Hand-over note after the visit, putting robot

The customer tests and fits putters for golfers in rented studios, and builds and repairs its own rigs. It wants a putting robot: a stand that grips a golfer's own putter and repeats the same stroke, so that clubs can be compared without the golfer's hands in the result. It opens two studios a year and needs one robot for each.

**The club**
- Putters of 33 to 37 inches, up to 1 kg, with grips 20 to 36 mm across.
- Lie adjustable from 68 to 80 degrees, face by 5 degrees each way.
- Fitters change clubs many times a day and want no tools for it.

**The stroke**
- Head speed at the ball from 0.6 to 2.2 m/s, repeating within 1 %.
- The head travels in one upright plane. The ball is 42.7 mm and rolls away over a mat.
- The fitter wants to sight the target line from beside the machine.

**The room**
- Indoors and dry, with mat fibres about. Floors are up to 15 mm out of level.
- It must pass a 1.4 m double door in one piece, stand no higher than 1.4 m under their camera, and use no more than 1.9 m along the putt.
- At most 90 kg, since four people carry it in.
- People will lean on it. With 500 N anywhere on top, no member may bend more than 1 mm.
- Hands are near it all day.

**Connections**
- Supply: 12 V DC, 2 A, on a 5.5 x 2.1 mm plug.
- Cameras: a contact on a 3.5 mm mono jack, closed from the start of the downswing until impact.
- Data logger: reads the stroke's angle through an 8-pin M8 plug and supplies 5 V.

**Cost**
About 12,000 euros each for parts and work. Their own workshop will do the repairs, so spares should be ordinary catalogue items.

## Design

**What drives the club**

1. *Weight drives the stroke.* The swinging parts come to about 11 kg. With a 1 kg putter they behave like a simple pendulum 0.56 m long (estimate), with the sole 1.1 m under the axis. From 30 degrees the head reaches 2 × 1.1 × √(9.81/0.56) × sin 15° = 2.4 m/s; from 6 degrees, about 0.5 m/s. A servo would have to supply the same torque, (11 × 0.23 + 1 × 0.92) × 9.81 × sin 30° = 17 N m. Its motor, drive and guarding would take much of the budget, and a gearbox would add ripple to a speed that must repeat within 1 %. The price of using weight is a fixed tempo.

2. *The swing axis is level, across the putt.* The head then stays in an upright plane. An axis tilted to match the lie would swing the head round an arc.

**A frame that leaves the putt open**

3. *Four-legged trestle.* A single post of the same tube would sway about 0.3 mm under the 26 N fore-and-aft push (3.45 × 9.81/0.56 × sin 30° × cos 30°), and its foot would stand near the putting lane. Legs splayed 30 degrees take that push along their length. The front is open below the top beam; the only low cross rail is at the back.

4. *50.8 mm square tube, 3 mm wall.* Under 500 N at mid-span a beam bends 500 × 1,118³ / (48 × 210,000 × 210,000) = 0.33 mm. A 30 mm tube would bend 1.7 mm. A 5 mm wall would add 24 kg and break the 90 kg limit. At 1,219 mm long the welded frame passes the door whole, so it needs no bolted joints. Only the rail has a 4 mm wall, for its threads.

5. *The head hangs 178 mm right of the middle.* A putter at a 70 degree lie leans 20 degrees, and so meets the floor about 6 mm from the frame's middle.

**A free swing on a welded frame**

6. *Two self-aligning 1203 bearings.* They accept a hanger up to 2.5 degrees askew. The right one locates the shaft; the left one floats 1.5 mm each way. There are no rubbing seals to slow the swing. Against mat fibres, a thin ring is glued to the left bearing and the right one lies between close bores, with gaps of 0.5 to 0.75 mm. Beside a hanger 2.5 degrees askew, the ring still clears the head by 1.5 − 0.3 − 18 × sin 2.5° = 0.4 mm. A magnetic encoder reads the shaft without contact: one of its 8,192 steps is 0.044 degrees, or 0.7 % of a 6 degree backswing.

7. *One plate thickness.* Hangers, head plates, arms and catch bar are all 12.7 mm 6061, which keeps stock and setups few. The head is a screwed box keyed to the shaft. Its front and rear plates also have a second arm seat at 18 degrees. The hangers hold the axis 84 mm under the beams. At 64 mm the front arm's top would pass the front beam at about 9 mm; here it leaves √(49² + 89²) − 5 − 71 = 26 mm, enough for a finger. Over the head, flat cross tubes leave 47 mm, where full ones would leave 21.

**Holding any putter**

8. *Cradle between two slotted arms.* Two padded V vises hold the grip, as two hands do. Each setting has its own lock:
   - Height, 131 mm of travel: needs about 80 N at the bottom of the stroke (6.5 kg × 9.81, plus 14 from the swing). Four M6 knobs at 300 N each, friction 0.2, hold 240 N on one face alone.
   - Lie, 65 to 80 degrees: needs at most 9.81 × 0.76 × sin 25° = 3.2 N m, with all the putter's mass taken at its head, plus about 1 for the cradle. Disc springs give a lasting drag of 860 N × 0.2 × 0.04 m = 7 N m, so the freed cradle stays put. The knob roughly doubles that.
   - Face, 8 degrees each way: an off-centre hit asks about 5 N m. The split collar gives about 13 at 940 N of screw force.
   - Jaws: about 300 N of squeeze against 14 N of pull.
   - Centring, for a very different grip: four M5 thumb screws, since socket screws would need a key. At 300 N each they hold 4 × 300 × 0.2 × 0.03 = 7 N m against the face's 5. Their 16 mm heads stand 30 mm from the club's axis, which leaves 30 − 8 − 18 = 4 mm beside a 36 mm grip.

9. *Parking at two angles.* Plumb, there is only 637 mm along the club under the lower vise, too little for any putter to enter. Swung 35 degrees forward there is 891 mm, and over 1,000 with the cradle raised. An index plunger locks both positions. Weight (20 N m) and a 30 N hand on the cradle (12 N m) put 32 / 0.05 = 640 N on its pin, against 800 rated.

**Letting go without a push**

10. *Holding magnet on the frame.* A mechanical latch can nudge the club as it opens. With the magnet on the frame and only a steel keeper on the pendulum, no cable crosses the swing axis. A plain electromagnet would drop the pendulum when the power fails, so this is a permanent magnet that lets go when fed. At 30 degrees it must hold 17 / 0.332 = 51 N, and up to 57 with the cradle lowered and the stem at a slant. It is rated 160 N, perhaps 100 through the 0.1 mm foil that stops it clinging.

11. *Adjustable rod behind the swing.* Tilt, slider and stem place the magnet for each backswing. The tilt must hold up to 16 N m of weight and about 25 from the magnet's pull. Its two knobs, at 1,000 N each, hold 2 × 1,000 × 0.3 × 0.178 = 107 N m. Two spring-loaded phenolic washers drag with 2 × 2,600 × 0.3 × 0.016 = 25 N m, so the rod stays up when its knobs are free. A pinched slider holds about 11 N m against 57 × 0.033 = 1.9.

12. *Camera contact.* A sensor sees the catch bar at the top and arms a timer, which starts when the magnet is fed. A quarter swing takes about 0.34 to 0.38 s, depending on the putter but hardly on the backswing, and a trimmer sets it.

**Making two a year**

No piece justifies tooling.
- Frame tubes: S235, sawn, drilled, welded and painted. Four sleeves are welded in while bolted to a flat jig plate, so the hangers get level seats.
- Quadrants, caps, foot plates, clamp plates: laser-cut steel.
- Hangers, head, arms, carriages, cradle, vises, sliders, release box: milled 6061.
- Shaft, pivot nuts, lock sleeves, jaw screws, stems: turned stainless.
- Mirror bracket: laser-cut and bent stainless. It carries the sighting mirror.
- Bought: bearings, encoder, plunger, disc springs, knobs, feet, magnet, sensor, switches, screws.

**Cables**

Magnet, sensor, supply and camera leads run in clips behind the rail to the release box. Loose loops in the magnet and sensor leads allow for the sliders and the rod's tilt. The camera lead is stored round the right upright, and is unwound before the rod is tilted far. Board headers all differ, so each lead fits only its own. The encoder's spare lead is coiled on top.

**Assembly and service**

1. Weld the end frames, join them with beams, rail and cross tubes, add sleeves, paint, fit feet.
2. Build the head on its shaft with hangers, bearings, plunger and encoder. Lift it under the beams and screw it from above.
3. Build the cradle with its vises, arms and carriages, and screw the arms to the head.
4. Thread the sliders on the rod, add uprights, bolt them to the quadrants, then tighten the rod's pinch screws.
5. Fit release box and cables, level, calibrate.

Four screws free the whole head for bearing work.

**Check**

- Putters 33 to 37 inches: met. With the axis 20 mm higher, a 33-inch club at a 68 degree lie would lack 699 × (1/cos 22° − 1/cos 21°) = 5 mm; as drawn it has 20/cos 22° − 5 = 17 mm to spare. A 37-inch club at 80 degrees stands 15 mm out of the upper vise, with the cradle at its highest.
- Payload 1 kg: met by calculation; the plunger's side load is to be confirmed with its supplier.
- Grips 20 to 36 mm: met, 17 to 40 centred.
- Lie and face: met, 65 to 80 degrees and 8 degrees each way.
- No tools: met for clamping, height, lie, face and centring; missed where another putter needs the backswing or the camera timer reset.
- Speed 0.6 to 2.2 m/s: 0.5 to 2.4 calculated, to be tested.
- Repeat within 1 %: to be tested.
- Upright plane: met by the level axis, once the frame is levelled.
- Sighting: mirror fitted, to be tested.
- Door and height: met, about 1.24 m wide and 1.26 m high with stored leads.
- Length along the putt: met, 1.64 m at the legs and about 1.71 m with a club at the front stop.
- Mass: met, under 80 kg estimated.
- Lean of 500 N: met, 0.33 mm calculated.
- Floor 15 mm out: met; each foot gives 11 mm up and over 20 down.
- Hands near it: missed at the freed height knobs and at the parking plunger, as the weak spots say. The front beam leaves 26 mm. Nothing guards the swing, which carries 3.45 × 9.81 × (1 − cos 30°) = 4.5 J, or the pinch between keeper and magnet: a risk assessment must settle the guards before release for building. On loss of power the magnet holds perhaps 100 N against 57, to be tested.
- Connections: met for the supply, with 0.38 + 0.03 = 0.41 A drawn of 2, and for the logger by its 8-pin M8 plug, but not for the cameras: another putter can shift impact by 0.38 − 0.34 = 0.04 s, which the timer misses. The camera timing is to be tested.
- Cost: not costed; parts and work must be priced against the 12,000 euros before release. Weight drive, hand settings, sawn tube, one plate thickness and catalogue parts serve it.

Weak spots:
- The bearings have no seals. Fine mat fibres can still pass the gaps of up to 0.75 mm round them; how often they need cleaning is to be tested.
- The thumb screws that set the backswing are tightened with a 5 mm key. Another putter can change the speed by 0.38 / 0.34 − 1 = 12 %, so comparing clubs at one speed can call for it. Clamping levers must replace all four.
- The magnet's clean release, and a hold of at least 57 N through the foil, are to be tested.
- Freed height knobs let the cradle slide, so a hand must hold it. A constant-force spring must carry 6 × 9.81 = 59 N of it, and a drag of 25 N the rest. That is at most 1.1 × 59 − 5.5 × 9.81 × cos 35° = 21 N, parked forward with no putter and a spring a tenth too strong.
- Parked forward, a push of about 18 N at the club head reaches the plunger's rating. A stronger one must be sized at (32 + 1.1 × push) / 0.05, which counts a hand on the cradle too, for pushes measured while loading clubs. A pin over 8 mm needs a thicker rear plate too, since the present hole leaves only (12.7 − 8.1) / 2 = 2.3 mm on each side.
- The timer does not sense impact, so a different putter may need the trimmer reset. A second sensor, at plumb, must open the contact.

The model that follows doesn't have the cradle's spring and drag, the stronger plunger, the clamping levers or the second sensor yet. It can't be released for building until all are in it: the spring, drag and plunger protect hands, the levers do away with the key, and the sensor serves the cameras.

design.py (build123d, millimetres) builds the pieces and their assembly, and ends with product, the parts list, where each made piece names the folder of its shop programs. Its other words: bodies: what moves as one, the first standing still; joins: how the copies of a body hold; joints: a tree, each at 0 in the pose drawn; after: joints that move first; holds_by: the pair that keeps a setting, or hand, or load; stops: copies that meet at the end of a range; couples: gears, screws, belts and cables; cables: drawn only; order: each copy with the way it comes from, and how far; show: about six seconds of the product at work; yearly: how many are made in a year; spec: the ratings, loads, sizes and flows of such a product; tools: tool points with their payload. Part 1 of 3:

FILE: design.py
"""Putting stroke robot: a gravity pendulum in a welded trestle, with an electromagnetic release."""

import math

from build123d import *


def sin(degrees):
    return math.sin(math.radians(degrees))


def cos(degrees):
    return math.cos(math.radians(degrees))


def tan(degrees):
    return math.tan(math.radians(degrees))


# ISO metric screws
PITCH = {3: 0.5, 4: 0.7, 5: 0.8, 6: 1, 8: 1.25, 10: 1.5, 12: 1.5, 16: 1.5, 17: 1}
CORE = {3: 2.5, 4: 3.3, 5: 4.2, 6: 5, 8: 6.8, 10: 8.5, 12: 10.5, 16: 14.5}
CLEAR = {3: 3.4, 4: 4.5, 5: 5.5, 6: 6.6, 8: 8.5}
COUNTERBORE = {4: (7.5, 4.4), 5: (9.5, 5.4), 6: (11, 6.4)}  # across, deep
SINK = 2.24  # head of ISO 10642, in diameters
RUN_OUT = 3  # pitches drilled past a blind thread
LEAD_IN = 0.5
WASHER_HOLE, WASHER_D, WASHER_T = 8.4, 16, 1.6  # ISO 7089, M8
LARGE_D, LARGE_T = 24, 2  # ISO 7093, M8
DISC_HOLE, DISC_D, DISC_T, DISC_CONE = 8.2, 16, 0.9, 0.13  # DIN 2093 A 16; its cone is 0.35 when free, and gives 860 N as fitted
PIN_PRESS = 0.02  # dowels go into holes that are reamed so much under size
TICK_DEPTH, TICK_ANGLE = 0.3, 60  # the V of an engraved line

# Trestle
TUBE, TUBE_R = 50.8, 4.8
TUBE_WALL, RAIL_WALL = 3, 4  # the rail is heavier, for its M4 threads
FRAME_L, FRAME_H, FRAME_TOP = 1219.2, 1219.2, 304.8
SPLAY = 30
BRACE_Z, RAIL_Z = 936, 686
CAP_T, FOOT_PLATE_T, FOOT_PLATE_Z = 3.04, 12.7, 50
VENT = 4  # lets the air out of each welded tube
SPAN = FRAME_L - 2 * TUBE
LEG_X = (FRAME_L - TUBE) / 2
LEG_CUT = TUBE / cos(SPLAY)
LEG_TOP, LEG_BOTTOM = FRAME_H - CAP_T, FOOT_PLATE_Z + FOOT_PLATE_T
LEG_L = (LEG_TOP - LEG_BOTTOM) / cos(SPLAY)
BEAM_Y, BEAM_Z = (FRAME_TOP - TUBE) / 2, FRAME_H - TUBE / 2
CROSS_L, CROSS_OFFSET = FRAME_TOP - 2 * TUBE, 9.5  # rear beam and cross tubes lie behind the front beam
CROSS_H = 25.4  # flat, so that a finger has 47 mm over the swinging head
SLEEVE_D, SLEEVE_HOLE, SLEEVE_SINK = 15.875, 16, 21  # the four are welded in while bolted to one flat jig plate
RAIL_HOLE, RAIL_HOLE_X = 6, 42
CLIP_XS = (-380, -130, 150, 400)  # cable clips behind the rail
CLIP_D = 12  # diameter of the cable or bundle that it holds
CLIP_W = 10  # width of the band
CLIP_T = 1.2  # thickness of the band
CLIP_BEND = 1  # inner radius of the upper leg's bend
CLIP_HOLE = 4.4  # screw hole
CLIP_HX = 14.0  # from the cable's axis to the screw
CLIP_END = 19.0  # from the cable's axis to the legs' end


def leg_y(z):
    """The middle of a rear leg at height z."""
    return (FRAME_TOP - LEG_CUT) / 2 + (FRAME_H - z) * tan(SPLAY)


def leg_inside(z):
    return leg_y(z) - LEG_CUT / 2


TIE_L, BRACE_L = 2 * leg_inside(BEAM_Z), 2 * leg_inside(BRACE_Z)

# Hangers and swing bearings: self-aligning 1203, 17 x 40 x 12, which run free with a hanger up to 2.5 degrees askew
PLATE = 12.7
HANGER_W, HANGER_TIP, HANGER_BAND = 190.5, 63.5, 32.7
HANGER_UP, HANGER_DOWN = 84, 44  # from the swing axis; leaves a finger 26 mm between front arm and front beam
HANGER_SCREW, HANGER_THREAD = 69.85, 18
HEAD_X, AXIS_Y, AXIS_Z = 178, (HANGER_W - FRAME_TOP) / 2, FRAME_H - TUBE - HANGER_UP
BEARING_BORE, BEARING_D, BEARING_W, BEARING_RING, BEARING_RACE = 17, 40, 12, 24, 33
SHOULDER_D, SHOULDER_T = 27.2, 2  # the right bearing is shut in between this shoulder and the cap, and locates the head; both run close to what turns in them, to keep fibres out
COVER_BORE, COVER_D, COVER_T = 25, 36, 0.3  # a thin ring on the left bearing's outer ring does the same
LEFT_SEAT, FLOAT, LEFT_PROUD = 11.2, 1.5, 1.5  # the left one slides either way in its blind seat, to suit the welded frame
CAP_D, CAP_CIRCLE, BEARING_CAP_T, CAP_BORE, CAP_SEAT = 63.5, 53, 8, 29.5, BEARING_D + 0.2
EAR_L, EAR_W, EAR_R, EAR_TURN = 38, 40, 5, 90  # points up, and carries the encoder's reader
SPACER_D, SPACER_BORE, SPACER_L = 26, BEARING_BORE + 0.1, 3.5
SHAFT_D, SEAT_D, SEAT_PLAY, SEAT_L, STUB_D, STUB_L = 25.4, 22, 0.03, 12.2, 8, 11
JOURNAL_D = BEARING_BORE + 0.01  # k5, ground
UNDERCUT_D, UNDERCUT_W = 16.5, 1.3  # for the grinding wheel
RELIEF_D, RELIEF_W = 15.5, 2  # behind the locknut's M17 x 1
LOCKNUT_D, LOCKNUT_T = 28, 5  # KM3
KEY_W, KEY_L, KEY_DEPTH, KEYWAY_DEPTH, KEY_INSET = 6, 14, 3.5, 2.8, 1.5  # DIN 6885
READER_HOLES, READER_H, READER_SINK, READER_END = [(27.7, -14), (27.7, 14)], 7, 3.2, 39.7
RING_RIM, RING_HUB, RING_SCREW_Z, RING_SCREWS = 6, 15, 8.5, (Vector(-1, 0, 0), Vector(0, 1, 0))
SWING, BUMPER_Y, BUMPER_D, BUMPER_L = 45, -33, 15, 16  # a rubber bush on each hanger runs free in a slot of the head
BUMPER_PIN_D, BUMPER_PIN_L, SWING_SLOT_W = 8, 30, 18
BEARING_SEAT = PLATE - SHOULDER_T
CAP_RECESS = BEARING_W - BEARING_SEAT
CAP_HOLES = [(CAP_CIRCLE / 2 * cos(a), CAP_CIRCLE / 2 * sin(a)) for a in (45, 135, 225, 315)]

# Head
HEAD_W, HEAD_H, HEAD_TOP, HEAD_SCREW_IN = 215.9, 127, 31.75, 19.05
HEAD_THREAD = 15
ARM_W, ARM_L, ARM_GAP, ARM_X, ARM_SCREWS = 63.5, 450, 101.6, 63.5, 76.2
ARM_SEAT_W, ARM_SEAT_DEPTH = ARM_W + 0.1, 3.175
SPARE_SEAT_X, SPARE_SEAT_LEAN = -28, 18
LAND_W, LAND_H, SCRIBE_W = 28, 1.6, 3.175  # the land and the line in the floor of the leaning seat
SIDE_W = ARM_GAP + 2 * ARM_SEAT_DEPTH - 2 * PLATE
HEAD_MID = HEAD_TOP - HEAD_H / 2
HEAD_SCREW_YS = (HEAD_TOP - HEAD_SCREW_IN, HEAD_TOP - HEAD_H + HEAD_SCREW_IN)
REAR_SCREW_YS = (0, HEAD_SCREW_YS[1])  # the upper one passes between the parking holes
FRONT_HOLES, REAR_HOLES = [[(side * (HEAD_W - PLATE) / 2, y) for side in (-1, 1) for y in ys] for ys in (HEAD_SCREW_YS, REAR_SCREW_YS)]
ARM_HOLES = [(0, 0), (0, -ARM_SCREWS)]
SEAT_HOLES = [(ARM_X, y) for _, y in ARM_HOLES] + [(SPARE_SEAT_X + y * sin(SPARE_SEAT_LEAN), y * cos(SPARE_SEAT_LEAN)) for _, y in ARM_HOLES]
RIGHT_FACE = HEAD_X + HEAD_W / 2 + SPACER_L - SHOULDER_T  # the hangers' inner faces
LEFT_FACE = HEAD_X - HEAD_W / 2 - LEFT_PROUD - BEARING_W + LEFT_SEAT - FLOAT
HANGER_XS = (LEFT_FACE - PLATE / 2, RIGHT_FACE + PLATE / 2)
SLEEVE_Y = AXIS_Y + HANGER_SCREW
SHAFT_SHOULDER = HEAD_W / 2 - PLATE  # along the shaft, from its middle
LEFT_STEP, RIGHT_STEP, SHAFT_BEARING = HEAD_W / 2 + LEFT_PROUD, SHAFT_SHOULDER + SEAT_L, HEAD_W / 2 + SPACER_L + BEARING_W
SHAFT_LEFT, SHAFT_RIGHT = 0.2 - LEFT_STEP - BEARING_W, RIGHT_FACE - HEAD_X + PLATE + BEARING_CAP_T
KEY_Z = RIGHT_STEP - KEY_INSET - KEY_L / 2
WEIGHT_D, WEIGHT_T, WEIGHT_PILOT = 76.2, 6.6, 3  # trims the pendulum plumb

# Parking: an index plunger in the right hanger enters the rear plate's end, with the pendulum plumb or swung forward for loading
PARK_SWING, PARK_HOLE, PARK_DEPTH, PARK_LOBE, PARK_BLEND = 35, 8.1, 9.5, 16, 9
PLUNGER_D, PLUNGER_THREAD, PLUNGER_PIN, PLUNGER_TRAVEL, PLUNGER_PROUD = 16, 12, 8, 8, 0.5
PLUNGER_AF, PLUNGER_HEX, PLUNGER_KNOB, PLUNGER_KNOB_H = 19, 8, 31, 29
PLUNGER_SPOT, PLUNGER_SEAT = 23, PLUNGER_THREAD - PLUNGER_PROUD  # its hexagon seats on a spot face, and its thread ends 1 mm short of the head
PARK_X = (SIDE_W + PLATE) / 2
PARK_Y = PARK_X * tan(PARK_SWING / 2)

# Arms and carriages
DROP, LOWER, RAISE = 380, 25, 106  # the lie pivot under the swing axis, and its travel, for putters of 33 to 38 inches
SLOT_X, SLOT_W, SIGHT_SLOT_TOP = 9.5, 12.1, -246
SCALE_W, SCALE_T, SCALE_TOP, SCALE_STEP = 12.7, 3.04, -163, 2
SCALE_L, SCALE_HOLES = 203.2, [(0, -7.5), (0, -87.5), (0, -195)]
FINGER_XS, FINGER_UP = (-21, -10), 78  # the rear clamp plate's finger rises over the cradle, and the scale is read at its tip
LIE_INDEX, LIE_DIAL, POINTER_ROOT, POINTER_SPREAD = 35, 60.5, 44, 9  # the front clamp plate points at degrees on the cradle
REBATE_DEPTH, REBATE_R = 3.5, 3.5  # sinks the scale under the clamp plate
CARRIAGE_H, CARRIAGE_T, CARRIAGE_EDGE = 63.5, 43.3, 2
KNOB_X, SHORT_KNOB_X, KNOB_END = 47.6, 34.9, 19.05
CHANNEL_W, CHANNEL_DEPTH = ARM_W + 0.2, PLATE - 0.5  # shallower than the arm, so that the knobs squeeze it
BACK_T, KNOB_HOLE, HEIGHT_STUD = 6.35, 6.2, 50
PIVOT_D, PIVOT_HEAD, PIVOT_HEAD_T, PIVOT_PRESS, PIVOT_PLAY = 12, 15.875, 3, 0.05, 0.05
LOCK_BORE, LOCK_PROUD = 8.4, 1  # a sleeve takes the lie lock's force past carriage and arm, straight to the clamp plate
LOCK_FLANGE, LOCK_FLANGE_T, LOCK_SEAT, LOCK_SEAT_DEPTH = 17.95, 2.5, 18, 2.7
LIE_RELIEF_D, LIE_RELIEF = 76, 0.5  # both clamp plates grip the cradle outside this circle
LIE_DISCS = 1  # disc springs to a pack: on the rear pivot they keep a drag of 7 N m, so the freed cradle stays where it is put
TIP_ROOM_W, TIP_ROOM = 9.5, 1.5  # in the cradle, for the tips of the height knobs' studs
LIE_PIN_X, LIE_PIN_L, LIE_PIN_SINK, LIE_SLOT_W = 38, 12, 0.2, 6.5
FRONT_KNOBS, REAR_KNOBS = [(-KNOB_X, 0), (KNOB_X, 0)], [(-SHORT_KNOB_X, 0), (KNOB_X, 0)]
LIE_X, LIE_Z = HEAD_X + ARM_X - SLOT_X, AXIS_Z - DROP

# Cradle, in its own leaning frame
LEAN, LEAN_MIN, LEAN_MAX = 20, 10, 25  # lies of 70, 80 and 65 degrees
CRADLE_W, CRADLE_D, CRADLE_H, CRADLE_X = 127, ARM_GAP - 2 * BACK_T, 120, 12.7  # the long arms spring to the stock's depth
CRADLE_WALL, CRADLE_THREAD, CRADLE_FOOT_T = 7.938, 12, 9.525
GRIP_X, GRIP_SEAT, GRIP_PLAY, GRIP_BORE, GRIP_FLANGE, GRIP_THREAD = 28.6, 69.85, 0.05, 50.8, 76.2, 12
END_PLAY, GRIP_BOTTOM = 0.2, -77
COLLAR_T, COLLAR_W, COLLAR_LUG, COLLAR_R = 21, 92, 63.5, 7
COLLAR_LEFT, COLLAR_STEP, COLLAR_RIGHT = -16, 57, 82
COLLAR_GAP, COLLAR_GAP_X, COLLAR_MID, COLLAR_SCREW_X, SLIT = 1.5, 10, 11, 71.5, 1.6
HINGE_AT, HINGE_R = (14, -47.5), 8.5  # a notch thins the root of the collar's jaw
FACE_TURN, STOP_X, STOP_SLOT_W, STOP_FLOOR = 8, 18, 6.8, 15
FACE_DIAL = 44  # degrees on the collar, read at a line on the upper vise
CRADLE_HOLES = [(x, side * (CRADLE_D - CRADLE_WALL) / 2) for x in (-3, 47.5) for side in (1, -1)]
COLLAR_HOLES = CRADLE_HOLES[:3]  # the fourth corner is the jaw that flexes
GRIP_D, GRIP_TOP, FLANGE_TOP = GRIP_SEAT - GRIP_PLAY, CRADLE_H / 2 + COLLAR_T + END_PLAY, -CRADLE_H / 2 - CRADLE_FOOT_T - END_PLAY
GRIP_HOLES = [(0, side * (GRIP_SEAT + GRIP_BORE) / 4) for side in (1, -1)]
STOP_Z = CRADLE_H / 2 + COLLAR_MID
STOP_ENDS = [GRIP_D / 2 * sin(math.degrees(math.asin((STOP_X + 3 * side) / (GRIP_D / 2))) + side * FACE_TURN) for side in (-1, 1)]
MIRROR_D, MIRROR_T, MIRROR_Y, MIRROR_Z, MIRROR_OUT = 54, 5, -20, 30, 13
BRACKET_T, BRACKET_R, BRACKET_W, BRACKET_LEG, BRACKET_BEND, BRACKET_HOLES = 3.04, 3.5, 25.4, 32, 116, [(6, 0), (16, 0)]

# Grip vises
VISE_W, VISE_H, VISE_PLATE, POST_W = 76.2, 25.4, 6.35, 38
VISE_LEFT, VISE_LEGS, POST_X, VISE_RIGHT = -42, 16, 43, 55
VEE, VEE_APEX, VEE_R, WINDOW_W, WINDOW_X = 60, -26.5, 5, 47, 3  # half the V's angle
JAW_W, JAW_H, JAW_BACK, JAW_LAND = 32, 18.6, 10.5, 2
PAD_T, PAD_L, PAD_H, PAD_FROM = 3, 13, 18, 3
GUIDE_D, GUIDE_L, GUIDE_HOLE, GUIDE_Y, GUIDE_DEPTH = 4, 60, 4.2, 11, 10
NOSE_D, NOSE_L, GROOVE_D, GROOVE_W, PIN_D, SPINDLE_L = 6, 8, 4, 2.5, 2, 9
GRIP_MIN, GRIP_SET = 13, 16  # the jaws shut this far, past a bare shaft of 15, and stand this far open
VISE_TRAVEL, VISE_SHIFTS = 13, (8, 12)  # slots bring a grip of 17 to 40 onto the face's axis; set for one that tapers from 26 to 19
SCREW_Z = -(VISE_H + VISE_PLATE) / 2
VISE_STUD = 35  # of the thumb screws that hold the vises on the grip tube
PIN_AT = (JAW_BACK - NOSE_L / 2, (GROOVE_D + PIN_D) / 2 + 0.05)


def jaw_x(grip):
    """The apex of the moving jaw, shut on a grip of that diameter."""
    return VEE_APEX + (grip + 2 * PAD_T) / sin(VEE)


SCREW_L = VISE_RIGHT - jaw_x(GRIP_MIN) - JAW_BACK + NOSE_L  # from its nose to the knob

# Catch bar and keeper
BAR_W, BAR_L, BAR_TOP, BAR_KNOB = 38.1, 332, -44, -332
BAR_HOLES = [(side * 10, -85.7) for side in (-1, 1)]
BAR_PIN_Y, BAR_PIN_L, BAR_PIN_HOLE, BAR_PIN_DEPTH = -52, 20, 6.02, 8.5  # a dowel above the screws takes the magnet's pull
KEEPER_T, KEEPER_TONGUE, KEEPER_REACH, KEEPER_W, KEEPER_L, KEEPER_TURN = 6.35, 16, 32, 38.1, 38.1, 28.1
KEEPER_HOLE, KEEPER_STUD = 6.2, 20
FOIL_T = 0.1  # stainless, on the keeper's bare face: a lasting gap, so that the fed magnet doesn't cling

# Release rod
UPRIGHT_W, UPRIGHT_T, UPRIGHT_FOOT, UPRIGHT_TOP, UPRIGHT_GAP, SHIM_T = 38.1, 25.4, 19.05, 15.875, 4, 5
TILT_Y, TILT_Z, TILT_LEAN, TILT_LOCK, TILT_ROD = 429.5, 432, 13.5, 177.8, 406.4
TILT, TILT_HOLE, TILT_SLOT_W = 22, 8.2, 8.6
SHIM_D, SHIM_RING, SHIM_RELIEF = 38.1, 26, 0.5  # friction washers, which bear on their rims
TILT_DISCS = 3
QUADRANT_T, QUADRANT_Y, QUADRANT_TOP, QUADRANT_TIP, QUADRANT_HEEL, QUADRANT_R = 6.35, 304, 710, 294, 401, 4
TIE_SLOT, TIE_SLOT_W = [(403, 404), (385, 380)], 6.5
ROD_D = 25.4
ROD_BORE, ROD_FLOAT = 25.48, 4  # sliders and uprights slide on the rod; its ends stop short, to suit the frame's width
CLAMP_SLIT, CLAMP_SLIT_L, CLAMP_X, CLAMP_THREAD = 4, 70, TILT_ROD - 20, 14  # a screw from behind pinches each upright on the rod
UPRIGHT_L = UPRIGHT_FOOT + TILT_ROD + UPRIGHT_TOP
UPRIGHT_X = SPAN / 2 - UPRIGHT_GAP - UPRIGHT_T
QUADRANT_X = UPRIGHT_X + UPRIGHT_T + SHIM_T
ROD_L = 2 * (UPRIGHT_X + UPRIGHT_T - ROD_FLOAT)
SLIDER_W, SLIDER_L, SLIDER_TAIL, PINCH_X, STEM_X = 34.925, 88.9, 33, -23, 33
STEM_D, STEM_L = 11.112, 213
STEM_HOLE, STUD_L, STUD_RELIEF = 11.2, 14, 1.6  # the stem's hole in the slider, and its M6 stud
STEM_PIN_Z = 4 - STEM_L  # a cross pin keeps the freed stem in its slider
FITTING_Z = 5.2  # a nut, tight on the stem's shoulder, bridges the stud's neck
MAGNET_X, MAGNET_TURN, MAGNET_OUT, MAGNET_D, MAGNET_L = -147, 58, 105, 35, 28
MOUNT_D, MOUNT_L, MOUNT_EDGE = 25.4, 20, 2
MOUNT_THREAD, MAGNET_THREAD, MAGNET_STUD, MAGNET_NECK = 10, 8, 6.5, 1.6  # M6 for the stem, M4 for the magnet
SWIVEL_D, SWIVEL_L, SWIVEL_BORE, SWIVEL_GAP = 7.938, 10.5, 9, 1  # the magnet's stud rocks 3 degrees on a cross pin, so that the pole lies flat on the keeper
SWIVEL_PIN, SWIVEL_PIN_L, SWIVEL_PIN_Z, SWIVEL_EYE = 3, 24, 14.5, 3.5
CUSHION_D, CUSHION_HOLE, CUSHION_T, CUSHION_SEAT, CUSHION_SINK = 16, 8, 3, 16.5, 1.6  # a rubber washer, squeezed by 0.4, centres it
SWIVEL_EYE_Z = SWIVEL_PIN_Z + (SWIVEL_EYE - SWIVEL_PIN) / 2 - MOUNT_L - SWIVEL_GAP
SENSOR_X, SENSOR_TURN, SENSOR_OUT = 117, -20, 110
HOLDER_W, HOLDER_D, HOLDER_HEAD, HOLDER_L, HOLDER_TONGUE, HOLDER_STUD = 16, 20, 11, 43, 5, 9
SENSOR_T, SENSOR_L, SENSOR_MID, SENSOR_PITCH = 10.8, 31, 27.5, 25.4
SENSOR_FRONT, SENSOR_BACK = 14, 6  # from its screws to the narrow face with the lenses, and to the one with the cable
SENSOR_HOLES = [(SENSOR_MID + side * SENSOR_PITCH / 2, 0) for side in (-1, 1)]

# Release box, on the left end of the rail
BOX_X, BOX_Y, BOX_W, BOX_L, BOX_H = -524, 36, 63.5, 101.6, 35
BOX_SIDE, BOX_END, BOX_FLOOR, BOX_R, LID_T = 6.35, 3, 4.5, 7, 1.52  # walls, corners and lid
BOX_HOLES, LID_THREAD = [(-15, -26), (15, -26)], 8
LID_HOLES = [(sx * (BOX_W - BOX_SIDE) / 2, sy * (BOX_L / 2 - 6)) for sx in (-1, 1) for sy in (-1, 1)]
GLAND_YS, BOX_MID, BUTTON_X, BUTTON_HOLE, SWITCH_X, SWITCH_HOLE = (-23, 0, 23), 21, -11, 7.2, 11, 6.2  # glands for magnet, supply and sensor
JACK_X, JACK_Z = -11, 27  # the trigger's socket, in the lower end
BOARD_W, BOARD_L, BOARD_T, BOARD_R, BOARD_Y, STANDOFF = 46, 56, 1.6, 5, 16, 5
BOARD_HOLES = [(sx * 18, sy * 23) for sx in (-1, 1) for sy in (-1, 1)]
JST = {"VH": (3.96, 1.7, 10.9), "XH": (2.5, 1, 7), "PH": (2, 0.75, 6)}  # pitch, hole and height of each series of header
HEADERS = {"supply": ("VH", 2, 9, 1), "switches": ("XH", 3, -8.8, -2), "magnet": ("XH", 2, 0, 22),
           "sensor": ("PH", 3, 13, 14), "trigger": ("PH", 2, -11, 9)}  # series, pins and place: no two are alike, so each lead fits only its own
TRIMMER_AT, TRIMMER_HOLE = (9, -16), 5  # sets the trigger's time, through the lid
BOARD_HOLE = 3.2
HEADER_PITCH, HEADER_HOLE, HEADER_H = [{name: JST[series][k] for name, (series, *_) in HEADERS.items()} for k in range(3)]
HEADER_PINS = {name: [(x + (k - (pins - 1) / 2) * HEADER_PITCH[name], y) for k in range(pins)] for name, (_, pins, x, y) in HEADERS.items()}

STANDING = (Align.CENTER, Align.CENTER, Align.MIN)
HANGING = (Align.CENTER, Align.CENTER, Align.MAX)


def level(z):
    return Plane.XY.offset(z)


def frame_at(origin, x_dir, z_dir):
    return Location(Plane(origin, x_dir, z_dir))


def facing(origin, z_dir):
    return Location(Plane(origin, z_dir=z_dir))


def blind_thread(d, depth):
    """At the current locations: a thread at its major diameter, and its tap drill's hole."""
    Hole(d / 2, depth)
    Hole(CORE[d] / 2, depth + RUN_OUT * PITCH[d])


def bored_for(d):
    CounterBoreHole(CLEAR[d] / 2, COUNTERBORE[d][0] / 2, COUNTERBORE[d][1])


def sunk_for(d):
    CounterSinkHole(CLEAR[d] / 2, SINK * d / 2, counter_sink_angle=90)


def circles(part, d):
    return [e for e in part.edges().filter_by(GeomType.CIRCLE) if abs(e.radius - d / 2) < 1e-4]


def rim(part, d, z):
    return [e for e in circles(part, d) if abs(e.arc_center.Z - z) < 1e-4]


def arc_slot(centre, radius, start, end, width):
    with BuildSketch(mode=Mode.PRIVATE) as slot:
        with BuildLine(mode=Mode.PRIVATE):
            path = CenterArc(centre, radius, start, end - start)
        SlotArc(path, width)
    return slot.sketch


def straight_slot(a, b, width):
    with BuildSketch(mode=Mode.PRIVATE) as slot:
        SlotCenterPoint((Vector(a) + Vector(b)) / 2, b, width)
    return slot.sketch


def turned(profile):
    """A solid about Z through (diameter, z)."""
    with BuildPart(mode=Mode.PRIVATE) as piece:
        with BuildSketch(Plane.XZ):
            Polygon(*[(d / 2, z) for d, z in profile], align=None)
        revolve(axis=Axis.Z)
    return piece.part


def tick_grooves(ticks):
    """For each (place, length), a V groove along that place's X."""
    half, grooves = TICK_DEPTH * tan(TICK_ANGLE / 2), []
    for place, length in ticks:
        with BuildPart(mode=Mode.PRIVATE) as groove:
            with BuildSketch(Plane.YZ):
                Polygon((0, -TICK_DEPTH), (2 * half, TICK_DEPTH), (-2 * half, TICK_DEPTH), align=None)
            extrude(amount=length)
        grooves.append(place * groove.part)
    return grooves


# ---------------------------------------------------------------- trestle
def frame_tube(length, start=0, end=0, vent=False, wall=TUBE_WALL, high=TUBE):
    """Box tube along X with mitred ends."""
    half, rise = length / 2, TUBE
    with BuildPart(mode=Mode.PRIVATE) as tube:
        with BuildSketch(Plane.YZ):
            RectangleRounded(high, TUBE, TUBE_R)
            RectangleRounded(high - 2 * wall, TUBE - 2 * wall, TUBE_R - wall, mode=Mode.SUBTRACT)
        extrude(amount=half + TUBE, both=True)
        with BuildSketch():
            Polygon((-half - rise * tan(start), -rise), (half - rise * tan(end), -rise), (half + rise * tan(end), rise), (-half + rise * tan(start), rise), align=None)
        extrude(amount=TUBE, both=True, mode=Mode.INTERSECT)
        if vent:
            with Locations(Plane.XZ.offset(TUBE / 2)):
                Hole(VENT / 2, 2 * TUBE_WALL)
    return tube.part


def make_leg():
    return frame_tube(LEG_L, SPLAY, SPLAY)


def make_top_tie():
    return frame_tube(TIE_L, SPLAY, -SPLAY, vent=True)


def make_brace():
    return frame_tube(BRACE_L, SPLAY, -SPLAY, vent=True)


def make_rear_beam():
    return frame_tube(SPAN, vent=True)


def make_front_beam():
    with BuildPart() as beam:
        add(frame_tube(SPAN, vent=True))
        with Locations(Plane.XZ), Locations(*[(x, 0) for x in HANGER_XS]):
            Hole(SLEEVE_HOLE / 2)
    return beam.part


def make_cross_tube():
    with BuildPart() as tube:
        add(frame_tube(CROSS_L, high=CROSS_H))
        with Locations(Plane.XZ), Locations((SLEEVE_Y, CROSS_OFFSET)):
            Hole(SLEEVE_HOLE / 2)
        with Locations(level(TUBE / 2)), Locations((-TUBE, 0)):
            Hole(VENT / 2, 2 * TUBE_WALL)
    return tube.part


RAIL_THREADS = [(x, CLIP_HX) for x in CLIP_XS] + [(BOX_X + x, BOX_Y + y) for x, y in BOX_HOLES]


def make_rail():
    with BuildPart() as rail:
        add(frame_tube(SPAN, wall=RAIL_WALL))
        with Locations(level(-TUBE / 2)), Locations((RAIL_HOLE_X, 0)):
            Hole(RAIL_HOLE / 2, 2 * RAIL_WALL)
        with Locations(level(TUBE / 2)), Locations(*RAIL_THREADS):
            Hole(4 / 2, 2 * RAIL_WALL)
    return rail.part


def leg_end_outline():
    with BuildSketch(mode=Mode.PRIVATE) as outline:
        RectangleRounded(TUBE, LEG_CUT, TUBE_R)
    return outline.sketch


def make_leg_cap():
    with BuildPart() as cap:
        extrude(leg_end_outline(), CAP_T)
    return cap.part


def make_foot_plate():
    with BuildPart() as plate:
        extrude(leg_end_outline(), FOOT_PLATE_T)
        Hole(10 / 2)
    return plate.part


def make_crush_sleeve():
    with BuildPart() as sleeve:
        Cylinder(SLEEVE_D / 2, TUBE, align=HANGING)
        chamfer(sleeve.edges().filter_by(GeomType.CIRCLE), LEAD_IN)
        CounterBoreHole(CLEAR[6] / 2, COUNTERBORE[6][0] / 2, SLEEVE_SINK)
    return sleeve.part


def quadrant_outline():
    """About the uprights' pivot."""
    corners = [(QUADRANT_Y, QUADRANT_TIP), (leg_inside(QUADRANT_HEEL), QUADRANT_HEEL), (leg_inside(QUADRANT_TOP), QUADRANT_TOP), (QUADRANT_Y, QUADRANT_TOP)]
    with BuildSketch(mode=Mode.PRIVATE) as outline:
        Polygon(*[(y - TILT_Y, z - TILT_Z) for y, z in corners], align=None)
        fillet(outline.vertices().group_by(Axis.X)[0], QUADRANT_R)
        add(arc_slot((0, 0), TILT_LOCK, 90 + TILT_LEAN, 90 + TILT_LEAN + TILT, TILT_SLOT_W), mode=Mode.SUBTRACT)
        add(straight_slot(*[(y - TILT_Y, z - TILT_Z) for y, z in TIE_SLOT], TIE_SLOT_W), mode=Mode.SUBTRACT)
    return outline.sketch


def make_quadrant():
    with BuildPart() as quadrant:
        extrude(quadrant_outline(), QUADRANT_T, dir=(0, 0, 1))
        Hole(TILT_HOLE / 2)
    return quadrant.part


# ---------------------------------------------------------------- swing axis
def hanger_outline():
    half = [(HANGER_TIP / 2, -HANGER_DOWN), (HANGER_W / 2, HANGER_UP - HANGER_BAND), (HANGER_W / 2, HANGER_UP)]
    with BuildSketch(mode=Mode.PRIVATE) as outline:
        Polygon(*half, *[(-x, y) for x, y in reversed(half)], align=None)
    return outline.sketch


def lobed_hanger_outline():
    with BuildSketch(mode=Mode.PRIVATE) as outline:
        add(hanger_outline())
        with Locations((PARK_X, -PARK_Y)):
            Circle(PARK_LOBE)
        fillet(outline.vertices().filter_by(lambda v: HANGER_TIP / 2 + 1 < v.X < HANGER_W / 2 - 1), PARK_BLEND)
    return outline.sketch


HANGER_THREADS = [(side * HANGER_SCREW, HANGER_UP, PLATE / 2) for side in (-1, 1)]


def hanger_plate(outline):
    """Its inner face lies on z = 0."""
    with BuildPart(mode=Mode.PRIVATE) as plate:
        extrude(outline, PLATE, dir=(0, 0, 1))
        with Locations((0, BUMPER_Y)):
            Hole((BUMPER_PIN_D - PIN_PRESS) / 2)
        with Locations(*[facing(place, (0, 1, 0)) for place in HANGER_THREADS]):
            blind_thread(6, HANGER_THREAD)
    return plate.part


def make_left_hanger():
    with BuildPart() as hanger:
        add(hanger_plate(hanger_outline()))
        with Locations(facing((0, 0, 0), (0, 0, -1))):
            Hole(BEARING_D / 2, LEFT_SEAT)  # H7 for a 1203
        chamfer(rim(hanger, BEARING_D, 0), LEAD_IN)
    return hanger.part


def make_right_hanger():
    with BuildPart() as hanger:
        add(hanger_plate(lobed_hanger_outline()))
        with Locations(level(PLATE)):
            CounterBoreHole(SHOULDER_D / 2, BEARING_D / 2, BEARING_SEAT)  # H7 for a 1203
            with Locations(*CAP_HOLES):
                Hole(4 / 2)
            with Locations((PARK_X, -PARK_Y)):
                CounterBoreHole(PLUNGER_D / 2, PLUNGER_SPOT / 2, PLATE - PLUNGER_SEAT)
        chamfer(rim(hanger, BEARING_D, PLATE), LEAD_IN)
    return hanger.part


def encoder_cap_outline():
    with BuildSketch(mode=Mode.PRIVATE) as outline:
        Circle(CAP_D / 2)
        Rectangle(EAR_L, EAR_W, align=(Align.MIN, Align.CENTER))
        fillet(outline.vertices().filter_by(lambda v: abs(abs(v.Y) - EAR_W / 2) < 1e-4), EAR_R)
    return outline.sketch


def make_encoder_cap():
    with BuildPart() as cap:
        extrude(encoder_cap_outline(), BEARING_CAP_T)
        Hole(CAP_BORE / 2)
        Hole(CAP_SEAT / 2, CAP_RECESS)
        chamfer(rim(cap, CAP_SEAT, 0), LEAD_IN)
        with Locations(level(BEARING_CAP_T)):
            with Locations(*CAP_HOLES):
                sunk_for(4)
            with Locations(*READER_HOLES):
                Hole(3 / 2)
    return cap.part


def shaft_end(side, step):
    """(diameter, z) from the middle out to the bearing's journal."""
    seat = SEAT_D - SEAT_PLAY
    return [(d, side * z) for d, z in [(SHAFT_D, SHAFT_SHOULDER), (seat, SHAFT_SHOULDER), (seat, step - LEAD_IN), (seat - 2 * LEAD_IN, step),
                                       (UNDERCUT_D, step), (UNDERCUT_D, step + UNDERCUT_W), (JOURNAL_D, step + UNDERCUT_W)]]


RELIEF_Z = SHAFT_BEARING - RELIEF_W / 2
SHAFT_LEFT_END = shaft_end(-1, LEFT_STEP) + [(JOURNAL_D, SHAFT_LEFT + LEAD_IN), (JOURNAL_D - 2 * LEAD_IN, SHAFT_LEFT)]
SHAFT_RIGHT_END = shaft_end(1, RIGHT_STEP) + [
    (JOURNAL_D, RELIEF_Z), (RELIEF_D, RELIEF_Z), (RELIEF_D, RELIEF_Z + RELIEF_W), (BEARING_BORE, RELIEF_Z + RELIEF_W), (BEARING_BORE, SHAFT_RIGHT - 0.7), (BEARING_BORE - 1.4, SHAFT_RIGHT),
    (STUB_D - 0.02, SHAFT_RIGHT), (STUB_D - 0.02, SHAFT_RIGHT + STUB_L - LEAD_IN), (STUB_D - 2 * LEAD_IN, SHAFT_RIGHT + STUB_L)]


def keyseats():
    with BuildSketch(Plane.YZ.offset(SEAT_D / 2 - KEY_DEPTH), mode=Mode.PRIVATE) as seats:
        with Locations((0, -KEY_Z), (0, KEY_Z)):
            SlotOverall(KEY_L, KEY_W, rotation=90)
    return seats.sketch


def make_shaft():
    with BuildPart() as shaft:
        add(turned([(0, SHAFT_LEFT), *reversed(SHAFT_LEFT_END), *SHAFT_RIGHT_END, (0, SHAFT_RIGHT + STUB_L)]))
        extrude(keyseats(), SHAFT_D, mode=Mode.SUBTRACT)
    return shaft.part


def make_spacer():
    with BuildPart() as spacer:
        Cylinder(SPACER_D / 2, SPACER_L, align=STANDING)
        Hole(SPACER_BORE / 2)
    return spacer.part


# ---------------------------------------------------------------- head and arms
def head_outline(width):
    with BuildSketch(mode=Mode.PRIVATE) as outline:
        with Locations((0, HEAD_MID)):
            Rectangle(width, HEAD_H)
    return outline.sketch


def swing_slot():
    """Its ends meet the bumper; its sides stand clear of it."""
    play = math.degrees((SWING_SLOT_W - BUMPER_D) / 2 / -BUMPER_Y)
    return arc_slot((0, 0), -BUMPER_Y, 270 - SWING + play, 270 + SWING - play, SWING_SLOT_W)


EDGE_THREADS = {side: [(side * SIDE_W / 2, y, PLATE / 2) for y in ys] for side, ys in ((-1, HEAD_SCREW_YS), (1, REAR_SCREW_YS))}  # front, rear


def make_side_plate():
    with BuildPart() as plate:
        extrude(head_outline(SIDE_W), PLATE)
        extrude(swing_slot(), PLATE, dir=(0, 0, 1), mode=Mode.SUBTRACT)
        Hole(SEAT_D / 2)
        chamfer(circles(plate, SEAT_D), LEAD_IN)
        Box(SEAT_D / 2 + KEYWAY_DEPTH, KEY_W, PLATE, align=(Align.MIN, Align.CENTER, Align.MIN), mode=Mode.SUBTRACT)
        with Locations(*BAR_HOLES):
            Hole(CLEAR[6] / 2)
        with Locations((0, BAR_PIN_Y, PLATE)):
            Hole(BAR_PIN_HOLE / 2, BAR_PIN_DEPTH)
        with Locations(*[facing(place, (side, 0, 0)) for side, places in EDGE_THREADS.items() for place in places]):
            blind_thread(5, HEAD_THREAD)
    return plate.part


def head_plate(corners):
    floor = PLATE - ARM_SEAT_DEPTH
    spare = Location((SPARE_SEAT_X, 0), -SPARE_SEAT_LEAN)
    with BuildPart(mode=Mode.PRIVATE) as plate:
        extrude(head_outline(HEAD_W), PLATE)
        with BuildSketch(level(floor)):
            with Locations((ARM_X, 0), spare):
                Rectangle(ARM_SEAT_W, 2 * HEAD_H)
        extrude(amount=PLATE, mode=Mode.SUBTRACT)
        with BuildSketch(level(floor)), Locations(spare):
            Rectangle(ARM_SEAT_W, 2 * HEAD_H)
            Rectangle(LAND_W, 2 * HEAD_H, mode=Mode.SUBTRACT)
            Rectangle(SCRIBE_W, 2 * HEAD_H)
        extrude(amount=-LAND_H, mode=Mode.SUBTRACT)
        with Locations(level(PLATE)):
            with Locations(*corners):
                bored_for(5)
            with Locations(*SEAT_HOLES):
                Hole(6 / 2)
    return plate.part


def make_front_plate():
    return head_plate(FRONT_HOLES)


PARK_HOLES = [(-HEAD_W / 2, side * PARK_Y, PLATE / 2) for side in (-1, 1)]  # plumb, loading


def make_rear_plate():
    front = head_plate(REAR_HOLES)
    with BuildPart() as plate:
        mirror(front, about=Plane.YZ)
        with Locations(*[facing(place, (-1, 0, 0)) for place in PARK_HOLES]):
            CounterSinkHole(PARK_HOLE / 2, PARK_HOLE / 2 + LEAD_IN, PARK_DEPTH, 90)
    return plate.part


def arm_outline():
    with BuildSketch(mode=Mode.PRIVATE) as outline:
        Circle(ARM_W / 2)
        Rectangle(ARM_W, ARM_L - ARM_W / 2, align=(Align.CENTER, Align.MAX))
    return outline.sketch


ARM_SLOTS = [((-SLOT_X, -DROP - LOWER), (-SLOT_X, RAISE - DROP)), ((SLOT_X, -DROP - LOWER), (SLOT_X, SIGHT_SLOT_TOP))]
SCALE_X = (ARM_W - SCALE_W) / 2


def make_front_arm():
    with BuildPart() as arm:
        extrude(arm_outline(), PLATE)
        for ends in ARM_SLOTS:
            extrude(straight_slot(*ends, SLOT_W), PLATE, dir=(0, 0, 1), mode=Mode.SUBTRACT)
        with Locations(level(PLATE)), Locations(*ARM_HOLES):
            bored_for(6)
    return arm.part


def rebate_outline():
    """For the height scale, open at the arm's edge."""
    with BuildSketch(mode=Mode.PRIVATE) as outline:
        with Locations((ARM_W / 2, SCALE_TOP - SCALE_L / 2)):
            RectangleRounded(2 * SCALE_W + 0.4, SCALE_L + 0.4, REBATE_R)
    return outline.sketch


def make_rear_arm():
    front = make_front_arm()
    with BuildPart() as arm:
        mirror(front, about=Plane.YZ)
        extrude(rebate_outline(), REBATE_DEPTH, mode=Mode.SUBTRACT)
        with Locations(*[(SCALE_X, SCALE_TOP + y) for _, y in SCALE_HOLES]):
            Hole(3 / 2)
    return arm.part


def scale_outline():
    with BuildSketch(mode=Mode.PRIVATE) as outline:
        RectangleRounded(SCALE_W, SCALE_L, REBATE_R, align=(Align.CENTER, Align.MAX))
    return outline.sketch


HEIGHT_TICKS = [(Location((SCALE_W / 2, -SCALE_STEP * k, SCALE_T), 180), 2.5 if k % 5 else 4) for k in range(10, 86)]


def make_height_scale():
    """Engraved after blackening, so that the ticks are bright."""
    with BuildPart() as strip:
        extrude(scale_outline(), SCALE_T)
        with Locations(level(SCALE_T)), Locations(*SCALE_HOLES):
            sunk_for(3)
        add(tick_grooves(HEIGHT_TICKS), mode=Mode.SUBTRACT)
    return strip.part


WEIGHT_PILOT_D = COUNTERBORE[6][0] - 0.2


def make_trim_weight():
    with BuildPart() as weight:
        Cylinder(WEIGHT_D / 2, WEIGHT_T, align=STANDING)
        Cylinder(WEIGHT_PILOT_D / 2, WEIGHT_PILOT, align=HANGING)
        chamfer(circles(weight, WEIGHT_D) + rim(weight, WEIGHT_PILOT_D, -WEIGHT_PILOT), LEAD_IN)
        Hole(CLEAR[6] / 2)
    return weight.part


def bar_outline():
    with BuildSketch(mode=Mode.PRIVATE) as outline:
        with Locations((0, BAR_TOP)):
            Rectangle(BAR_W, BAR_L, align=(Align.CENTER, Align.MAX))
    return outline.sketch


def make_catch_bar():
    with BuildPart() as bar:
        extrude(bar_outline(), PLATE)
        with Locations(*BAR_HOLES):
            Hole(6 / 2)
        with Locations((0, BAR_PIN_Y)):
            Hole((6 - PIN_PRESS) / 2)
        with Locations((0, BAR_KNOB)):
            Hole(KEEPER_HOLE / 2)
    return bar.part


def keeper_pad():
    with BuildSketch(mode=Mode.PRIVATE) as outline:
        with Locations((KEEPER_REACH, 0)):
            Rectangle(KEEPER_T, KEEPER_W, align=(Align.MIN, Align.CENTER))
    return outline.sketch


def keeper_outline():
    with BuildSketch(mode=Mode.PRIVATE) as outline:
        with BuildLine():
            CenterArc((0, 0), KEEPER_TONGUE / 2, 90, 180)
            Polyline((0, -KEEPER_TONGUE / 2), (KEEPER_REACH, -KEEPER_W / 2), (KEEPER_REACH, KEEPER_W / 2), (0, KEEPER_TONGUE / 2))
        make_face()
        add(keeper_pad())
    return outline.sketch


def make_keeper():
    with BuildPart() as keeper:
        extrude(keeper_outline(), KEEPER_T, dir=(0, 0, -1))
        extrude(keeper_pad(), KEEPER_L - KEEPER_T)
        Hole(6 / 2)
    return keeper.part


# ---------------------------------------------------------------- carriages and cradle
def carriage_outline(knobs):
    (left, _), (right, _) = knobs
    with BuildSketch(mode=Mode.PRIVATE) as outline:
        with Locations(((left + right) / 2, 0)):
            SlotOverall(right - left + 2 * KNOB_END, CARRIAGE_H)
    return outline.sketch


def carriage(knobs):
    with BuildPart(mode=Mode.PRIVATE) as block:
        extrude(carriage_outline(knobs), CARRIAGE_T)
        chamfer(block.edges().group_by(Axis.Z)[-1], CARRIAGE_EDGE)
        with Locations((SLOT_X, 0)):
            Box(CHANNEL_W, 2 * CARRIAGE_H, CHANNEL_DEPTH, align=STANDING, mode=Mode.SUBTRACT)
        Hole(SLOT_W / 2)
        with Locations(*knobs):
            Hole(KNOB_HOLE / 2)
    return block.part


def make_front_carriage():
    return carriage(FRONT_KNOBS)


def make_rear_carriage():
    return carriage(REAR_KNOBS)


LIE_POINTER = [(r * cos(LIE_INDEX + a), r * sin(LIE_INDEX + a)) for r, a in ((POINTER_ROOT, -POINTER_SPREAD), (LIE_DIAL, 0), (POINTER_ROOT, POINTER_SPREAD))]
HEIGHT_FINGER = [(FINGER_XS[0], -FINGER_UP), (FINGER_XS[1], -FINGER_UP), (FINGER_XS[1], 0), (FINGER_XS[0], 0)]


def clamp_outline(knobs, pointer):
    with BuildSketch(mode=Mode.PRIVATE) as outline:
        add(carriage_outline(knobs))
        Polygon(*pointer, align=None)
    return outline.sketch


def clamp_plate(knobs, pointer):
    with BuildPart(mode=Mode.PRIVATE) as plate:
        extrude(clamp_outline(knobs, pointer), BACK_T, dir=(0, 0, 1))
        with Locations(level(BACK_T)):
            CounterBoreHole(PIVOT_D / 2, LOCK_SEAT / 2, LOCK_SEAT_DEPTH)
        with Locations(*knobs):
            Hole(6 / 2)
        with Locations((LIE_PIN_X, 0)):
            Hole((6 - PIN_PRESS) / 2)
    return plate.part


def make_front_clamp_plate():
    return clamp_plate(FRONT_KNOBS, LIE_POINTER)


def make_rear_clamp_plate():
    return clamp_plate(REAR_KNOBS, HEIGHT_FINGER)


JOURNAL_FIT = PIVOT_D - PIVOT_PLAY
PIVOT_L = CRADLE_WALL + BACK_T - LOCK_SEAT_DEPTH - 0.3  # ends short of the sleeve
PIVOT_PROFILE = [(PIVOT_HEAD, -PIVOT_HEAD_T), (PIVOT_HEAD, 0), (PIVOT_D + PIVOT_PRESS, 0), (PIVOT_D + PIVOT_PRESS, CRADLE_WALL - 1), (JOURNAL_FIT, CRADLE_WALL - 0.5),
                 (JOURNAL_FIT, PIVOT_L - 0.3), (JOURNAL_FIT - 0.6, PIVOT_L)]


def make_pivot_nut():
    with BuildPart() as nut:
        add(turned([(0, -PIVOT_HEAD_T), *PIVOT_PROFILE, (0, PIVOT_L)]))
        Hole(8 / 2)
    return nut.part


CARRIAGE_Z = ARM_GAP / 2 + PLATE - CHANNEL_DEPTH  # from the pendulum's middle
LOCK_FLOOR, LOCK_END = ARM_GAP / 2 - LOCK_SEAT_DEPTH, CARRIAGE_Z + CARRIAGE_T + LOCK_PROUD
LOCK_L = LOCK_END - LOCK_FLOOR
LOCK_PROFILE = [(LOCK_FLANGE, 0), (LOCK_FLANGE, LOCK_FLANGE_T), (JOURNAL_FIT, LOCK_FLANGE_T), (JOURNAL_FIT, LOCK_L - 0.3), (JOURNAL_FIT - 0.6, LOCK_L)]


def make_lock_sleeve():
    return turned([(LOCK_BORE, 0), *LOCK_PROFILE, (LOCK_BORE, LOCK_L)])


def lie_slot():
    """The stop pin's ends are the lowest and the highest lie."""
    play = math.degrees((LIE_SLOT_W - 6) / 2 / LIE_PIN_X)
    return arc_slot((0, 0), LIE_PIN_X, LEAN_MIN + play, LEAN_MAX - play, LIE_SLOT_W)


def tip_rooms(knobs):
    with BuildSketch(Plane.XZ, mode=Mode.PRIVATE) as rooms:
        for x, _ in knobs:
            add(arc_slot((0, 0), abs(x), *[lean + 180 * (x < 0) for lean in (LEAN_MIN, LEAN_MAX)], TIP_ROOM_W))
    return rooms.sketch


BRACKET_SCREWS = [(MIRROR_Y - along, MIRROR_Z) for along, _ in BRACKET_HOLES]
LIE_TICKS = [(Location(Plane.XZ.offset(CRADLE_D / 2)) * Rot(0, 0, LIE_INDEX + lean) * Pos(LIE_DIAL, 0, 0), 3.5 if lean % 5 else 5.5) for lean in range(LEAN_MIN, LEAN_MAX + 1)]


def make_cradle():
    with BuildPart() as cradle:
        with BuildSketch(), Locations((CRADLE_X, 0)):
            Rectangle(CRADLE_W, CRADLE_D)
            Rectangle(CRADLE_W - 2 * CRADLE_WALL, CRADLE_D - 2 * CRADLE_WALL, mode=Mode.SUBTRACT)
        extrude(amount=CRADLE_H / 2, both=True)
        with BuildSketch(Plane.XZ):
            Circle(PIVOT_D / 2)
            add(lie_slot())
        extrude(amount=CRADLE_D, both=True, mode=Mode.SUBTRACT)
        for side, knobs in ((-1, FRONT_KNOBS), (1, REAR_KNOBS)):
            with Locations(facing((0, side * CRADLE_D / 2, 0), (0, side, 0))):
                Hole(LIE_RELIEF_D / 2, LIE_RELIEF)
            extrude(Pos(0, side * CRADLE_D / 2, 0) * tip_rooms(knobs), TIP_ROOM, dir=(0, -side, 0), mode=Mode.SUBTRACT)
        with Locations(*[facing((x, y, CRADLE_H / 2), (0, 0, 1)) for x, y in COLLAR_HOLES], *[facing((x, y, -CRADLE_H / 2), (0, 0, -1)) for x, y in CRADLE_HOLES]):
            blind_thread(4, CRADLE_THREAD)
        with Locations(Plane.YZ.offset(CRADLE_X + CRADLE_W / 2)), Locations(*BRACKET_SCREWS):
            Hole(4 / 2, CRADLE_WALL + 1)
        add(tick_grooves(LIE_TICKS), mode=Mode.SUBTRACT)
    return cradle.part


def cradle_foot_outline():
    with BuildSketch(mode=Mode.PRIVATE) as outline:
        with Locations((CRADLE_X, 0)):
            Rectangle(CRADLE_W, CRADLE_D)
    return outline.sketch


def make_cradle_foot():
    with BuildPart() as foot:
        extrude(cradle_foot_outline(), CRADLE_FOOT_T)
        with Locations((GRIP_X, 0)):
            Hole(GRIP_SEAT / 2)
        chamfer(circles(foot, GRIP_SEAT), LEAD_IN)
        with Locations(*CRADLE_HOLES):
            Hole(CLEAR[4] / 2)
    return foot.part


def collar_outline():
    half = [(COLLAR_LEFT, COLLAR_W / 2), (COLLAR_STEP, COLLAR_W / 2), (COLLAR_STEP, COLLAR_LUG / 2), (COLLAR_RIGHT, COLLAR_LUG / 2)]
    with BuildSketch(mode=Mode.PRIVATE) as outline:
        Polygon(*[(x, -y) for x, y in half], *reversed(half), align=None)
        fillet(outline.vertices().filter_by(lambda v: abs(v.X - COLLAR_STEP) < 1e-4 and abs(v.Y) < COLLAR_W / 2 - 1), VEE_R)
        fillet(outline.vertices().group_by(Axis.X)[0], COLLAR_R)
        with Locations(HINGE_AT):
            Circle(HINGE_R, mode=Mode.SUBTRACT)
    return outline.sketch


def collar_relief():
    """The front jaw stands clear of the cradle."""
    with BuildSketch(mode=Mode.PRIVATE) as relief:
        with Locations((COLLAR_GAP_X, 0)):
            RectangleRounded(COLLAR_RIGHT, COLLAR_W / 2 + 10, 9, align=(Align.MIN, Align.MAX))
    return relief.sketch


COLLAR_THREAD = 29
FACE_TICKS = [(Location((GRIP_X, 0, COLLAR_T), turn) * Pos(-FACE_DIAL, 0, 0), 6 if turn % 5 else 8) for turn in range(-FACE_TURN, FACE_TURN + 1)]

def make_collar():
    with BuildPart() as collar:
        extrude(collar_outline(), COLLAR_T)
        with Locations((GRIP_X, 0)):
            Hole(GRIP_SEAT / 2)
            chamfer(circles(collar, GRIP_SEAT), LEAD_IN)
            Box(COLLAR_W, SLIT, COLLAR_T, align=(Align.MIN, Align.CENTER, Align.MIN), mode=Mode.SUBTRACT)
        extrude(collar_relief(), COLLAR_GAP, mode=Mode.SUBTRACT)
        with Locations(level(COLLAR_T)), Locations(*COLLAR_HOLES):
            bored_for(4)
        with Locations(facing((COLLAR_SCREW_X, -COLLAR_LUG / 2, COLLAR_MID), (0, -1, 0))):
            Hole(CLEAR[8] / 2, COLLAR_LUG / 2)
            Hole(8 / 2, COLLAR_LUG / 2 + COLLAR_THREAD)
            Hole(CORE[8] / 2)
        with Locations(facing((GRIP_X + STOP_X, -COLLAR_W / 2, COLLAR_MID), (0, -1, 0))):
            Hole(6 / 2, COLLAR_W / 2)
        add(tick_grooves(FACE_TICKS), mode=Mode.SUBTRACT)
    return collar.part


GRIP_PROFILE = [(GRIP_FLANGE, GRIP_BOTTOM), (GRIP_FLANGE, FLANGE_TOP), (GRIP_D, FLANGE_TOP), (GRIP_D, GRIP_TOP - LEAD_IN), (GRIP_D - 2 * LEAD_IN, GRIP_TOP)]


def stop_slot():
    return straight_slot((STOP_ENDS[0] + STOP_SLOT_W / 2, STOP_Z), (STOP_ENDS[1] - STOP_SLOT_W / 2, STOP_Z), STOP_SLOT_W)


def make_grip_tube():
    with BuildPart() as tube:
        add(turned([(GRIP_BORE, GRIP_BOTTOM), *GRIP_PROFILE, (GRIP_BORE, GRIP_TOP)]))
        with Locations(*[facing((x, y, z), (0, 0, z)) for x, y in GRIP_HOLES for z in (GRIP_BOTTOM, GRIP_TOP)]):
            blind_thread(5, GRIP_THREAD)
        with BuildSketch(Plane.XZ.offset(STOP_FLOOR)):
            add(stop_slot())
        extrude(amount=GRIP_D, mode=Mode.SUBTRACT)
    return tube.part


def make_mirror_bracket():
    outer = BRACKET_R + BRACKET_T
    with BuildPart() as bracket:
        with BuildSketch(Plane.XZ):
            with BuildLine():
                foot = Line((0, BRACKET_T / 2), (BRACKET_LEG, BRACKET_T / 2))
                bend = JernArc(foot @ 1, foot % 1, outer - BRACKET_T / 2, BRACKET_BEND)
                PolarLine(bend @ 1, BRACKET_LEG, BRACKET_BEND)
            trace(line_width=BRACKET_T)
        extrude(amount=BRACKET_W / 2, both=True)
        with Locations(*BRACKET_HOLES):
            Hole(CLEAR[4] / 2, 2 * BRACKET_T)
    return bracket.part


# ---------------------------------------------------------------- grip vises
def vise_outline():
    with BuildSketch(mode=Mode.PRIVATE) as outline:
        with Locations((VISE_LEFT, 0)):
            Rectangle(VISE_RIGHT - VISE_LEFT, VISE_W, align=(Align.MIN, Align.CENTER))
    return outline.sketch


def vise_window():
    corner = VEE_APEX + WINDOW_W / 2 / tan(VEE)
    with BuildSketch(mode=Mode.PRIVATE) as window:
        with BuildLine():
            Polyline((WINDOW_X, WINDOW_W / 2), (corner, WINDOW_W / 2), (VEE_APEX, 0), (corner, -WINDOW_W / 2), (WINDOW_X, -WINDOW_W / 2))
            CenterArc((WINDOW_X, 0), WINDOW_W / 2, -90, 180)
        make_face()
        fillet(window.vertices().filter_by(lambda v: v.X < 0), VEE_R)
    return window.sketch


def vise_blocks():
    with BuildSketch(mode=Mode.PRIVATE) as blocks:
        with Locations((VISE_LEFT, 0)):
            Rectangle(VISE_LEGS - VISE_LEFT, VISE_W, align=(Align.MIN, Align.CENTER))
        with Locations((POST_X, 0)):
            Rectangle(VISE_RIGHT - POST_X, POST_W, align=(Align.MIN, Align.CENTER))
    return blocks.sketch


def vise_slots(width):
    with BuildSketch(mode=Mode.PRIVATE) as slots:
        with Locations(*[(x - VISE_TRAVEL / 2, y) for x, y in GRIP_HOLES]):
            SlotCenterToCenter(VISE_TRAVEL, width)
    return slots.sketch


FACE_INDEX = [(frame_at((VISE_LEFT, 0, -VISE_H), (0, 0, 1), (-1, 0, 0)), 10)]


def make_vise():
    with BuildPart() as vise:
        extrude(vise_outline(), -VISE_PLATE)
        extrude(vise_blocks(), -VISE_H)
        extrude(vise_window(), VISE_H, dir=(0, 0, -1), mode=Mode.SUBTRACT)
        extrude(vise_slots(CLEAR[5]), -VISE_H, mode=Mode.SUBTRACT)
        add(tick_grooves(FACE_INDEX), mode=Mode.SUBTRACT)
        with Locations(Plane.YZ.offset(VISE_RIGHT)):
            with Locations((0, SCREW_Z)):
                Hole(8 / 2, VISE_RIGHT - POST_X)
            with Locations((-GUIDE_Y, SCREW_Z), (GUIDE_Y, SCREW_Z)):
                Hole(GUIDE_HOLE / 2, VISE_RIGHT - POST_X)
    return vise.part


def jaw_outline():
    lip = JAW_W / 2 - JAW_LAND
    nose = -lip / tan(VEE)
    with BuildSketch(mode=Mode.PRIVATE) as outline:
        Polygon((0, 0), (nose, -lip), (nose, -JAW_W / 2), (JAW_BACK, -JAW_W / 2), (JAW_BACK, JAW_W / 2), (nose, JAW_W / 2), (nose, lip), align=None)
        fillet(outline.vertices().sort_by_distance((0, 0))[0], VEE_R)
    return outline.sketch


def make_jaw():
    with BuildPart() as jaw:
        extrude(jaw_outline(), JAW_H / 2, both=True)
        with Locations(Plane.YZ.offset(JAW_BACK)):
            Hole(NOSE_D / 2, NOSE_L)
            with Locations((-GUIDE_Y, 0), (GUIDE_Y, 0)):
                Hole((GUIDE_D - PIN_PRESS) / 2, GUIDE_DEPTH + 1)
        with Locations(PIN_AT):
            Hole(PIN_D / 2)
    return jaw.part


def pad_outline():
    with BuildSketch(mode=Mode.PRIVATE) as outline:
        Rectangle(PAD_L, PAD_H)
    return outline.sketch


def make_jaw_pad():
    with BuildPart() as pad:
        extrude(pad_outline(), PAD_T)
    return pad.part


NOSE_FIT, SPINDLE_FIT, SPINDLE_PIN = NOSE_D - 0.15, NOSE_D - 0.03, 4
GROOVE_Z = (NOSE_L - GROOVE_W) / 2
SCREW_NOSE = [(NOSE_FIT - 1, 0), (NOSE_FIT, LEAD_IN), (NOSE_FIT, NOSE_L + LEAD_IN), (6.4, NOSE_L + LEAD_IN), (8, NOSE_L + LEAD_IN + 0.8)]
SCREW_TAIL = [(8, SCREW_L - 0.8), (6.4, SCREW_L), (SPINDLE_FIT, SCREW_L), (SPINDLE_FIT, SCREW_L + SPINDLE_L - LEAD_IN), (SPINDLE_FIT - 1, SCREW_L + SPINDLE_L)]


def make_jaw_screw():
    with BuildPart() as screw:
        add(turned([(0, 0), *SCREW_NOSE, *SCREW_TAIL, (0, SCREW_L + SPINDLE_L)]))
        with BuildSketch(level(GROOVE_Z)):
            Circle(NOSE_D)
            Circle(GROOVE_D / 2, mode=Mode.SUBTRACT)
        extrude(amount=GROOVE_W, mode=Mode.SUBTRACT)
        with Locations(facing((0, 0, SCREW_L + SPINDLE_PIN), (1, 0, 0))):
            Hole(PIN_D / 2)
    return screw.part
